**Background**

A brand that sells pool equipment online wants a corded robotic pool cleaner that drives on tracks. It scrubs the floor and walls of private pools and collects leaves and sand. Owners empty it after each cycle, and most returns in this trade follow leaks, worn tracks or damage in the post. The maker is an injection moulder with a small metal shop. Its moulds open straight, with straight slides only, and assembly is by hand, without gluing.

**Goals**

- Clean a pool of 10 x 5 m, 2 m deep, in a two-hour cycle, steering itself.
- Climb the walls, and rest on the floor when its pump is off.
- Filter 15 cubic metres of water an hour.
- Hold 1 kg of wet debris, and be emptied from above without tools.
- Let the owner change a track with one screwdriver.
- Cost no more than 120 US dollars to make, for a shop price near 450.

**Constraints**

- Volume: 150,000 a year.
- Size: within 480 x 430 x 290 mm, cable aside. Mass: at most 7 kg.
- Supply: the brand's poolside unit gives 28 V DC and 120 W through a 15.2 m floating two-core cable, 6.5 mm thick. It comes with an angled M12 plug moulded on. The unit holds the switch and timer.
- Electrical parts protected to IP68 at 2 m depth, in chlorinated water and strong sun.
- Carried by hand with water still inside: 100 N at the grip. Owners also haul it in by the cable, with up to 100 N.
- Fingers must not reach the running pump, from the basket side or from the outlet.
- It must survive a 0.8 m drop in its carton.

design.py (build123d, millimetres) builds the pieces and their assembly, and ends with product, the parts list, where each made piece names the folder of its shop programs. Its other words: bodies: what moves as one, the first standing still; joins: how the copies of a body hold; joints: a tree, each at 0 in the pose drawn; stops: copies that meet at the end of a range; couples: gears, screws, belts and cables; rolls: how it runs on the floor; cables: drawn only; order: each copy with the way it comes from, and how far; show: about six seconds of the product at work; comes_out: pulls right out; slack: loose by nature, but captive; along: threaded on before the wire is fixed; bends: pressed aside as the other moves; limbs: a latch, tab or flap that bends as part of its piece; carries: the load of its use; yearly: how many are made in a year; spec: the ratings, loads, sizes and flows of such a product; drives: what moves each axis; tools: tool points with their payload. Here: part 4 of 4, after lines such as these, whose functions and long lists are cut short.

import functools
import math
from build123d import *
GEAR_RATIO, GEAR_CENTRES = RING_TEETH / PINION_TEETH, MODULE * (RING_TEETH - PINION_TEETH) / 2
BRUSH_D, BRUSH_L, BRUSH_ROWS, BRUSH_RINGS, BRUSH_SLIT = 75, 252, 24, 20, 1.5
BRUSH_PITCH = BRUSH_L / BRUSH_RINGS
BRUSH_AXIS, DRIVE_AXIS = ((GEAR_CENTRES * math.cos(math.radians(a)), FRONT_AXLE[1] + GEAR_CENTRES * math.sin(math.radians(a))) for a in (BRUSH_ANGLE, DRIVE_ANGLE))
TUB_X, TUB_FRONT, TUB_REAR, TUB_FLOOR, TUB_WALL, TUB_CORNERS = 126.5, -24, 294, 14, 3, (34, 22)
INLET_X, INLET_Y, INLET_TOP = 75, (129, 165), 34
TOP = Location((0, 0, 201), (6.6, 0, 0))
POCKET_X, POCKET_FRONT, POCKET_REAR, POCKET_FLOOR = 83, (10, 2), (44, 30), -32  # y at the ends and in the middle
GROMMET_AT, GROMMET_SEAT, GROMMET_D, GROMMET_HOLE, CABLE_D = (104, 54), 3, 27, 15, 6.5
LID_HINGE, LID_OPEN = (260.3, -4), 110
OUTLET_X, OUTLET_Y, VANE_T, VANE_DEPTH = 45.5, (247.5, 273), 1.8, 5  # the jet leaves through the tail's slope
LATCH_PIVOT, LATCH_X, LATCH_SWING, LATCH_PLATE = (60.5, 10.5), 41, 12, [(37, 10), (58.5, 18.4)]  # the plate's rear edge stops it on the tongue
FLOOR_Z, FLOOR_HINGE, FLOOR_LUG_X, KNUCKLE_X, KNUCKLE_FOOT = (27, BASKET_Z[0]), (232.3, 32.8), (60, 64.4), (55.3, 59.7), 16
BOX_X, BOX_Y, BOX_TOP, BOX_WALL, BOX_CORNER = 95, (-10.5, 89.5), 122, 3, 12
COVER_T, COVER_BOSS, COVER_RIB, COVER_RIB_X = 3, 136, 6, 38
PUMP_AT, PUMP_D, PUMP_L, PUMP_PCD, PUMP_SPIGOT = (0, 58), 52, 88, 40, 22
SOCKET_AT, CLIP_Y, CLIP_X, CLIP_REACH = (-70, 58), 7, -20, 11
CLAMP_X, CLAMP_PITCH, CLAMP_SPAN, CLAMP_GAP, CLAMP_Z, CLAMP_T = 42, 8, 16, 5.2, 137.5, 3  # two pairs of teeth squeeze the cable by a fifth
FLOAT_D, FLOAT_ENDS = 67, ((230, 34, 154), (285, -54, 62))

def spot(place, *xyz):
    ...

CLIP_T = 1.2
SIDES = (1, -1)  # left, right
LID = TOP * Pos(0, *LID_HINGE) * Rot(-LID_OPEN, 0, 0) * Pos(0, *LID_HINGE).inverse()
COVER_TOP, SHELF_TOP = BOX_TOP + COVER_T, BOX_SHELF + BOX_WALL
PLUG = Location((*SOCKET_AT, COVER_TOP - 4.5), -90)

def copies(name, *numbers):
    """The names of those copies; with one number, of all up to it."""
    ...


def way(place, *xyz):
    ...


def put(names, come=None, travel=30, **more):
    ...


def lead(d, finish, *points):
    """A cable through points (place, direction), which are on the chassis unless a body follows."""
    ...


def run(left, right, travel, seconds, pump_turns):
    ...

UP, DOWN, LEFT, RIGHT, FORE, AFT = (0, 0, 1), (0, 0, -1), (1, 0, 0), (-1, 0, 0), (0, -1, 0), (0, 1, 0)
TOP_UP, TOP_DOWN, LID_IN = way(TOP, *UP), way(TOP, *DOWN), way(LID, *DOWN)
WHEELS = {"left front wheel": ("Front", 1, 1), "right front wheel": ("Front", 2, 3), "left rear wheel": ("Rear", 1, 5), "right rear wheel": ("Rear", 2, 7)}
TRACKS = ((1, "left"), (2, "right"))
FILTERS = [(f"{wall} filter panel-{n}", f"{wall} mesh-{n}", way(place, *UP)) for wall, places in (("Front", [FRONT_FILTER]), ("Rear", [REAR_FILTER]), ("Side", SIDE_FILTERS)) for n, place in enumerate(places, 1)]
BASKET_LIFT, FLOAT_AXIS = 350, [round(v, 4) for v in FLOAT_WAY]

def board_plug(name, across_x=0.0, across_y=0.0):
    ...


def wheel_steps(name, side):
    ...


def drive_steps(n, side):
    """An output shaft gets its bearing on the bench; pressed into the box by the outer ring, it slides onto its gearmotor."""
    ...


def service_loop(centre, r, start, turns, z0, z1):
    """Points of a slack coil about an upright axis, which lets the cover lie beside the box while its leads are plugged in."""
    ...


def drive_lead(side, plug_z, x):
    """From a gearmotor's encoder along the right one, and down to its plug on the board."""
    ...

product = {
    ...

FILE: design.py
    "couples": [
        *[{"follows": f"{side} pinion", "drive": f"{side} front wheel", "ratio": GEAR_RATIO, "between": [f"Drive pinion-{n}", f"Front wheel-{n}"]} for n, side in TRACKS],
        {"follows": "brush", "drive": "left front wheel", "ratio": GEAR_RATIO, "between": ["Brush gear-1", "Front wheel-1"]},
        *[{"follows": f"{side} rear wheel", "drive": f"{side} front wheel", "between": [f"Rear wheel-{n}", f"Front wheel-{n}"], "belt": f"Track-{n}"} for n, side in TRACKS],
    ],
    "rolls": {"along": list(FORE), "wheels": []},
    # Each track has a gearmotor of its own, and the cleaner turns on the spot when they run opposite ways
    "drives": [
        *[{"joint": f"{side} front wheel", "by": [f"Gearmotor-{n}", f"Gearmotor shaft-{n}"], "rated": 2.3, "peak": 4.5, "speed": 190} for n, side in TRACKS],
        {"joint": "impeller", "by": ["Pump motor-1", "Pump shaft-1"], "rated": 0.2, "peak": 0.4, "speed": 16800},
    ],
    "tools": [{"on": "Basket floor-1", "at": [0, 185, FLOOR_Z[1]], "payload_kg": 1}],
    # Rail 5 V, 0.1 A, from a step-down converter: controller, shunt amplifier, thermistor and both encoders. Rail 3.3 V, 1 mA: the tilt sensor, whose bus is pulled up to it.
    # Pump motor, 24 V, 3 A (5 A peak): MOSFET and shunt, which an amplifier reads at 0.4 V an ampere - J2 - red and black lead.
    # Gearmotors, 24 V, 0.7 A each (limited to 1.5 A), and their encoders: an H-bridge and a controller input each - J3 (left), J5 (right) - six-core leads. No brake, no fan.
    # The floating cable is 15.2 m long; only its first stretch is drawn
    "cables": [
        lead(CABLE_D, "#1478d2 plastic",
             (spot(PLUG, 17, 0, 25.5), FORE), (spot(PLUG, 29, 0, 25.5), FORE), ((SOCKET_AT[0] + 22, CLIP_Y, 142.5), (1, 0, -0.15)), *[((CLIP_X + s * 6, CLIP_Y, COVER_BOSS + CLIP_T + CABLE_D / 2), LEFT) for s in (-1, 1)],
             *[((CLAMP_X + s * CLAMP_PITCH, CLIP_Y, COVER_TOP + COVER_RIB + CLAMP_GAP / 2), LEFT) for s in (-1, 1)], ((75, 23, 136), (0.55, 0.82, 0.2)), ((97, 52, 158), (0.42, 0.35, 0.85)),
             (spot(TOP, *GROMMET_AT, -6), TOP_UP), (spot(TOP, *GROMMET_AT, 9), TOP_UP), ((145, 52, 251), LEFT), ((200, 50, 211), (0.62, -0.1, -0.78)),
             *[(end, FLOAT_AXIS, "float") for end in FLOAT_ENDS], ((335, -135, CABLE_D / 2), (0.55, -0.83, 0))),
        *[lead(2.2, colour, ((SOCKET_AT[0], SOCKET_AT[1] + s * 1.5, COVER_TOP - 19), DOWN), *service_loop((-62, 62), 17 - s * 1.3, 285, 1.5, 86 + s * 1.3, 68 + s * 1.3), (board_plug("supply", 0, s * 2)[0], DOWN))
          for s, colour in ((-1, "red plastic"), (1, "black plastic"))],
        *[lead(2.2, colour, board_plug("pump", 0, s * 2), *service_loop((-55, 62), 12 - s * 1.3, 90, 1.5, 60 + s * 1.3, 71 + s * 1.3), ((PUMP_AT[0] - PUMP_D / 2 - 4, PUMP_AT[1] + s * 5, BOX_TOP - PUMP_L + 40), LEFT))
          for s, colour in ((-1, "red plastic"), (1, "black plastic"))],
        *[drive_lead(side, DRIVE_AXIS[1] + s * 14.5, board_plug(f"{side} drive")[0][0]) for (_, side), s in zip(TRACKS, SIDES)],
    ],
    "order": [
        put("Chassis-1"), put("Drain flap-1", DOWN),
        {"group": "left side", "steps": [put("Left side plate-1"), put(copies("Axle nut", 1, 3), RIGHT, 20), put(["Brush bush-1", "Pinion bush-1"], LEFT, 20)]},
        {"group": "right side", "steps": [put("Right side plate-1"), put(copies("Axle nut", 2, 4), LEFT, 20), put(["Brush bush-2", "Pinion bush-2"], RIGHT, 20)]},
        {"group": "roller", "steps": [put("Brush core-1"), *[put(f"Brush ring-{k + 1}", LEFT, round(BRUSH_L - k * BRUSH_PITCH) + 10) for k in range(BRUSH_RINGS)], put("Cross shaft-1", LEFT, 310)]},
        put("@left side", LEFT, 40), put(copies("Chassis screw", 4), LEFT, 45), put("@roller", RIGHT, 350), put("@right side", RIGHT, 60), put(copies("Chassis screw", 5, 6, 7, 8), RIGHT, 45),
        {"group": "drive", "steps": [put("Motor bracket-1"), *[put([f"Gearmotor-{n}", f"Gearmotor shaft-{n}"], path=[[-3 * s, 0, 0], [0, 0, 45]]) for n, s in zip((1, 2), SIDES)],
                                     put(copies("Gearmotor screw", 4), LEFT, 12), put(copies("Gearmotor screw", 5, 6, 7, 8), RIGHT, 12)]},
        {"group": "pump", "steps": [put("Motor cover-1"), put(["Pump motor-1", "Pump shaft-1"], DOWN, 50), put(copies("Pump sleeve", 4), UP, 15), put(copies("Sleeve seal", 4), UP, 15),
                                    put(copies("Sealing washer", 4), UP, 15), put(copies("Pump screw", 4), UP, 25), put("Pump seal-1", UP, 45), put("Cable socket-1", UP), put("Socket nut-1", DOWN, 25)]},
        {"group": "motor unit", "steps": [
            put("Motor box-1"), put("Control board-1", UP, 100), put(copies("Small screw", 4), UP, 100), put("@drive", UP, 60),
            *drive_steps(1, 1), *drive_steps(2, -1), put(copies("Bracket screw", 2), UP, 60),
            put("Desiccant-1", UP, 50), put("Box seal-1", UP, 10), put("@pump", UP, 110), put(copies("Cover screw", 14), UP, 25),
            put("Impeller-1", UP), put("Impeller washer-1", UP, 15), put("Impeller nut-1", UP, 15), put("Impeller guard-1", UP, 45), put("Pump duct-1", UP), put(copies("Duct screw", 4), UP, 45)]},
        put("@motor unit", UP, 170), put("Drive pinion-1", LEFT, 70), put("Drive pinion-2", RIGHT, 70), put(copies("Chassis screw", 9, 10, 11, 12), UP, 60),  # the pinions line the unit up before it is screwed down
        put("Brush gear-1", LEFT),
        *[step for name, s in zip(WHEELS, SIDES * 2) for step in wheel_steps(name, s)],
        put("Track-1", LEFT, 45), put("Track-2", RIGHT, 45), put(["Front cap-1", "Rear cap-1"], LEFT), put(["Front cap-2", "Rear cap-2"], RIGHT),
        # The cable comes with plug and float on; it goes sideways into the deck and the grommet, which slide along it.
        {"group": "deck", "steps": [put("Deck-1"), put("Grommet-1", TOP_UP)]},
        {"group": "top", "steps": [put("Shell-1"), put("@deck", TOP_UP, 60), put(copies("Cover screw", 18, 19), TOP_UP), put(copies("Small screw", 5, 6), TOP_DOWN, 15),
                                   put("Nose float-1", TOP_DOWN, 130)]},
        put("Cable plug-1", UP), put("Cable clip-1", UP), put("Cable clamp-1", UP), put(copies("Cover screw", 15, 16, 17), UP),
        put("@top", TOP_UP, 160), put(copies("Chassis screw", 13, 14, 15, 16), TOP_DOWN, 150),
        {"group": "lid", "steps": [put("Lid-1"), put("Latch-1", way(LID, *FORE), 45), put("Hinge pin-3", LEFT, 25), put("Hinge pin-4", RIGHT, 25), put(copies("Latch spring", 2), LID_IN, 15), put(copies("Spring screw", 2), LID_IN, 15),
                                   put("Lid panel-1", LID_IN, 45), put(copies("Cover screw", 20, 21, 22, 23), LID_IN, 20)]},
        put("@lid", UP, 60), put("Hinge pin-1", LEFT, 15), put("Hinge pin-2", RIGHT, 15),
        {"group": "floor", "steps": [put("Basket floor-1"), put("Inlet flap-1", UP, 15)]},
        *[{"group": f"filter {k}", "steps": [put(panel), put(cloth, inward, 10)]} for k, (panel, cloth, inward) in enumerate(FILTERS, 1)],
        {"group": "basket", "steps": [
            put("Basket frame-1"), *[put(f"@filter {k}", path=[[round(12 * v, 3) for v in inward], [0, 0, 160]]) for k, (_, _, inward) in enumerate(FILTERS, 1)],
            put("@floor", DOWN, 60), put("Hinge pin-5", LEFT, 15), put("Hinge pin-6", RIGHT, 15),
            put("Basket rim-1", UP, 40), put(copies("Small screw", 7, 8, 9, 10), UP, 40), put("Basket handle-1", UP, 40), put("Handle pin-1", FORE, 15), put("Handle pin-2", AFT, 15)]},
        put("@basket", UP, BASKET_LIFT), put("Cable float-1", in_place="threaded"),
    ],
    "show": [
        {"move": {"basket": 170}, "seconds": 1}, {"move": {"basket": 0}, "seconds": 0.8}, {"move": {"basket handle": 90, "latch": LATCH_SWING}, "seconds": 0.6},
        {"move": {"lid": LID_OPEN}, "seconds": 1}, {"move": {"latch": 0}, "seconds": 0.2},
        run(0.8, 0.8, 0.8, 1.5, 8), run(1.3, 0.3, 0.8, 1, 13), run(0.8, -0.2, 0.3, 1, 18),
    ],
    "carries": [{"on": ["Basket floor-1"], "newtons": 10}],  # a basket of wet debris
    "spec": {"grams": 6260, "volts": 28, "watts": 120, "ip": 68,
             "loads": [{"on": "Deck-1", "newtons": 100, "way": list(UP), "at": spot(TOP, 0, POCKET_FRONT[1], -5)}],  # lifted by its pocket, with water in it
             "flows": [{"of": "water", "bar": 0.1, "in": [0, sum(INLET_Y) / 2, TUB_FLOOR + 3], "out": spot(TOP, 20, OUTLET_Y[0] + 5, 17),
                        "open": {"inlet flap": 60, "basket handle": 90, "lid": LID_OPEN}, "bore": 5}]},
}
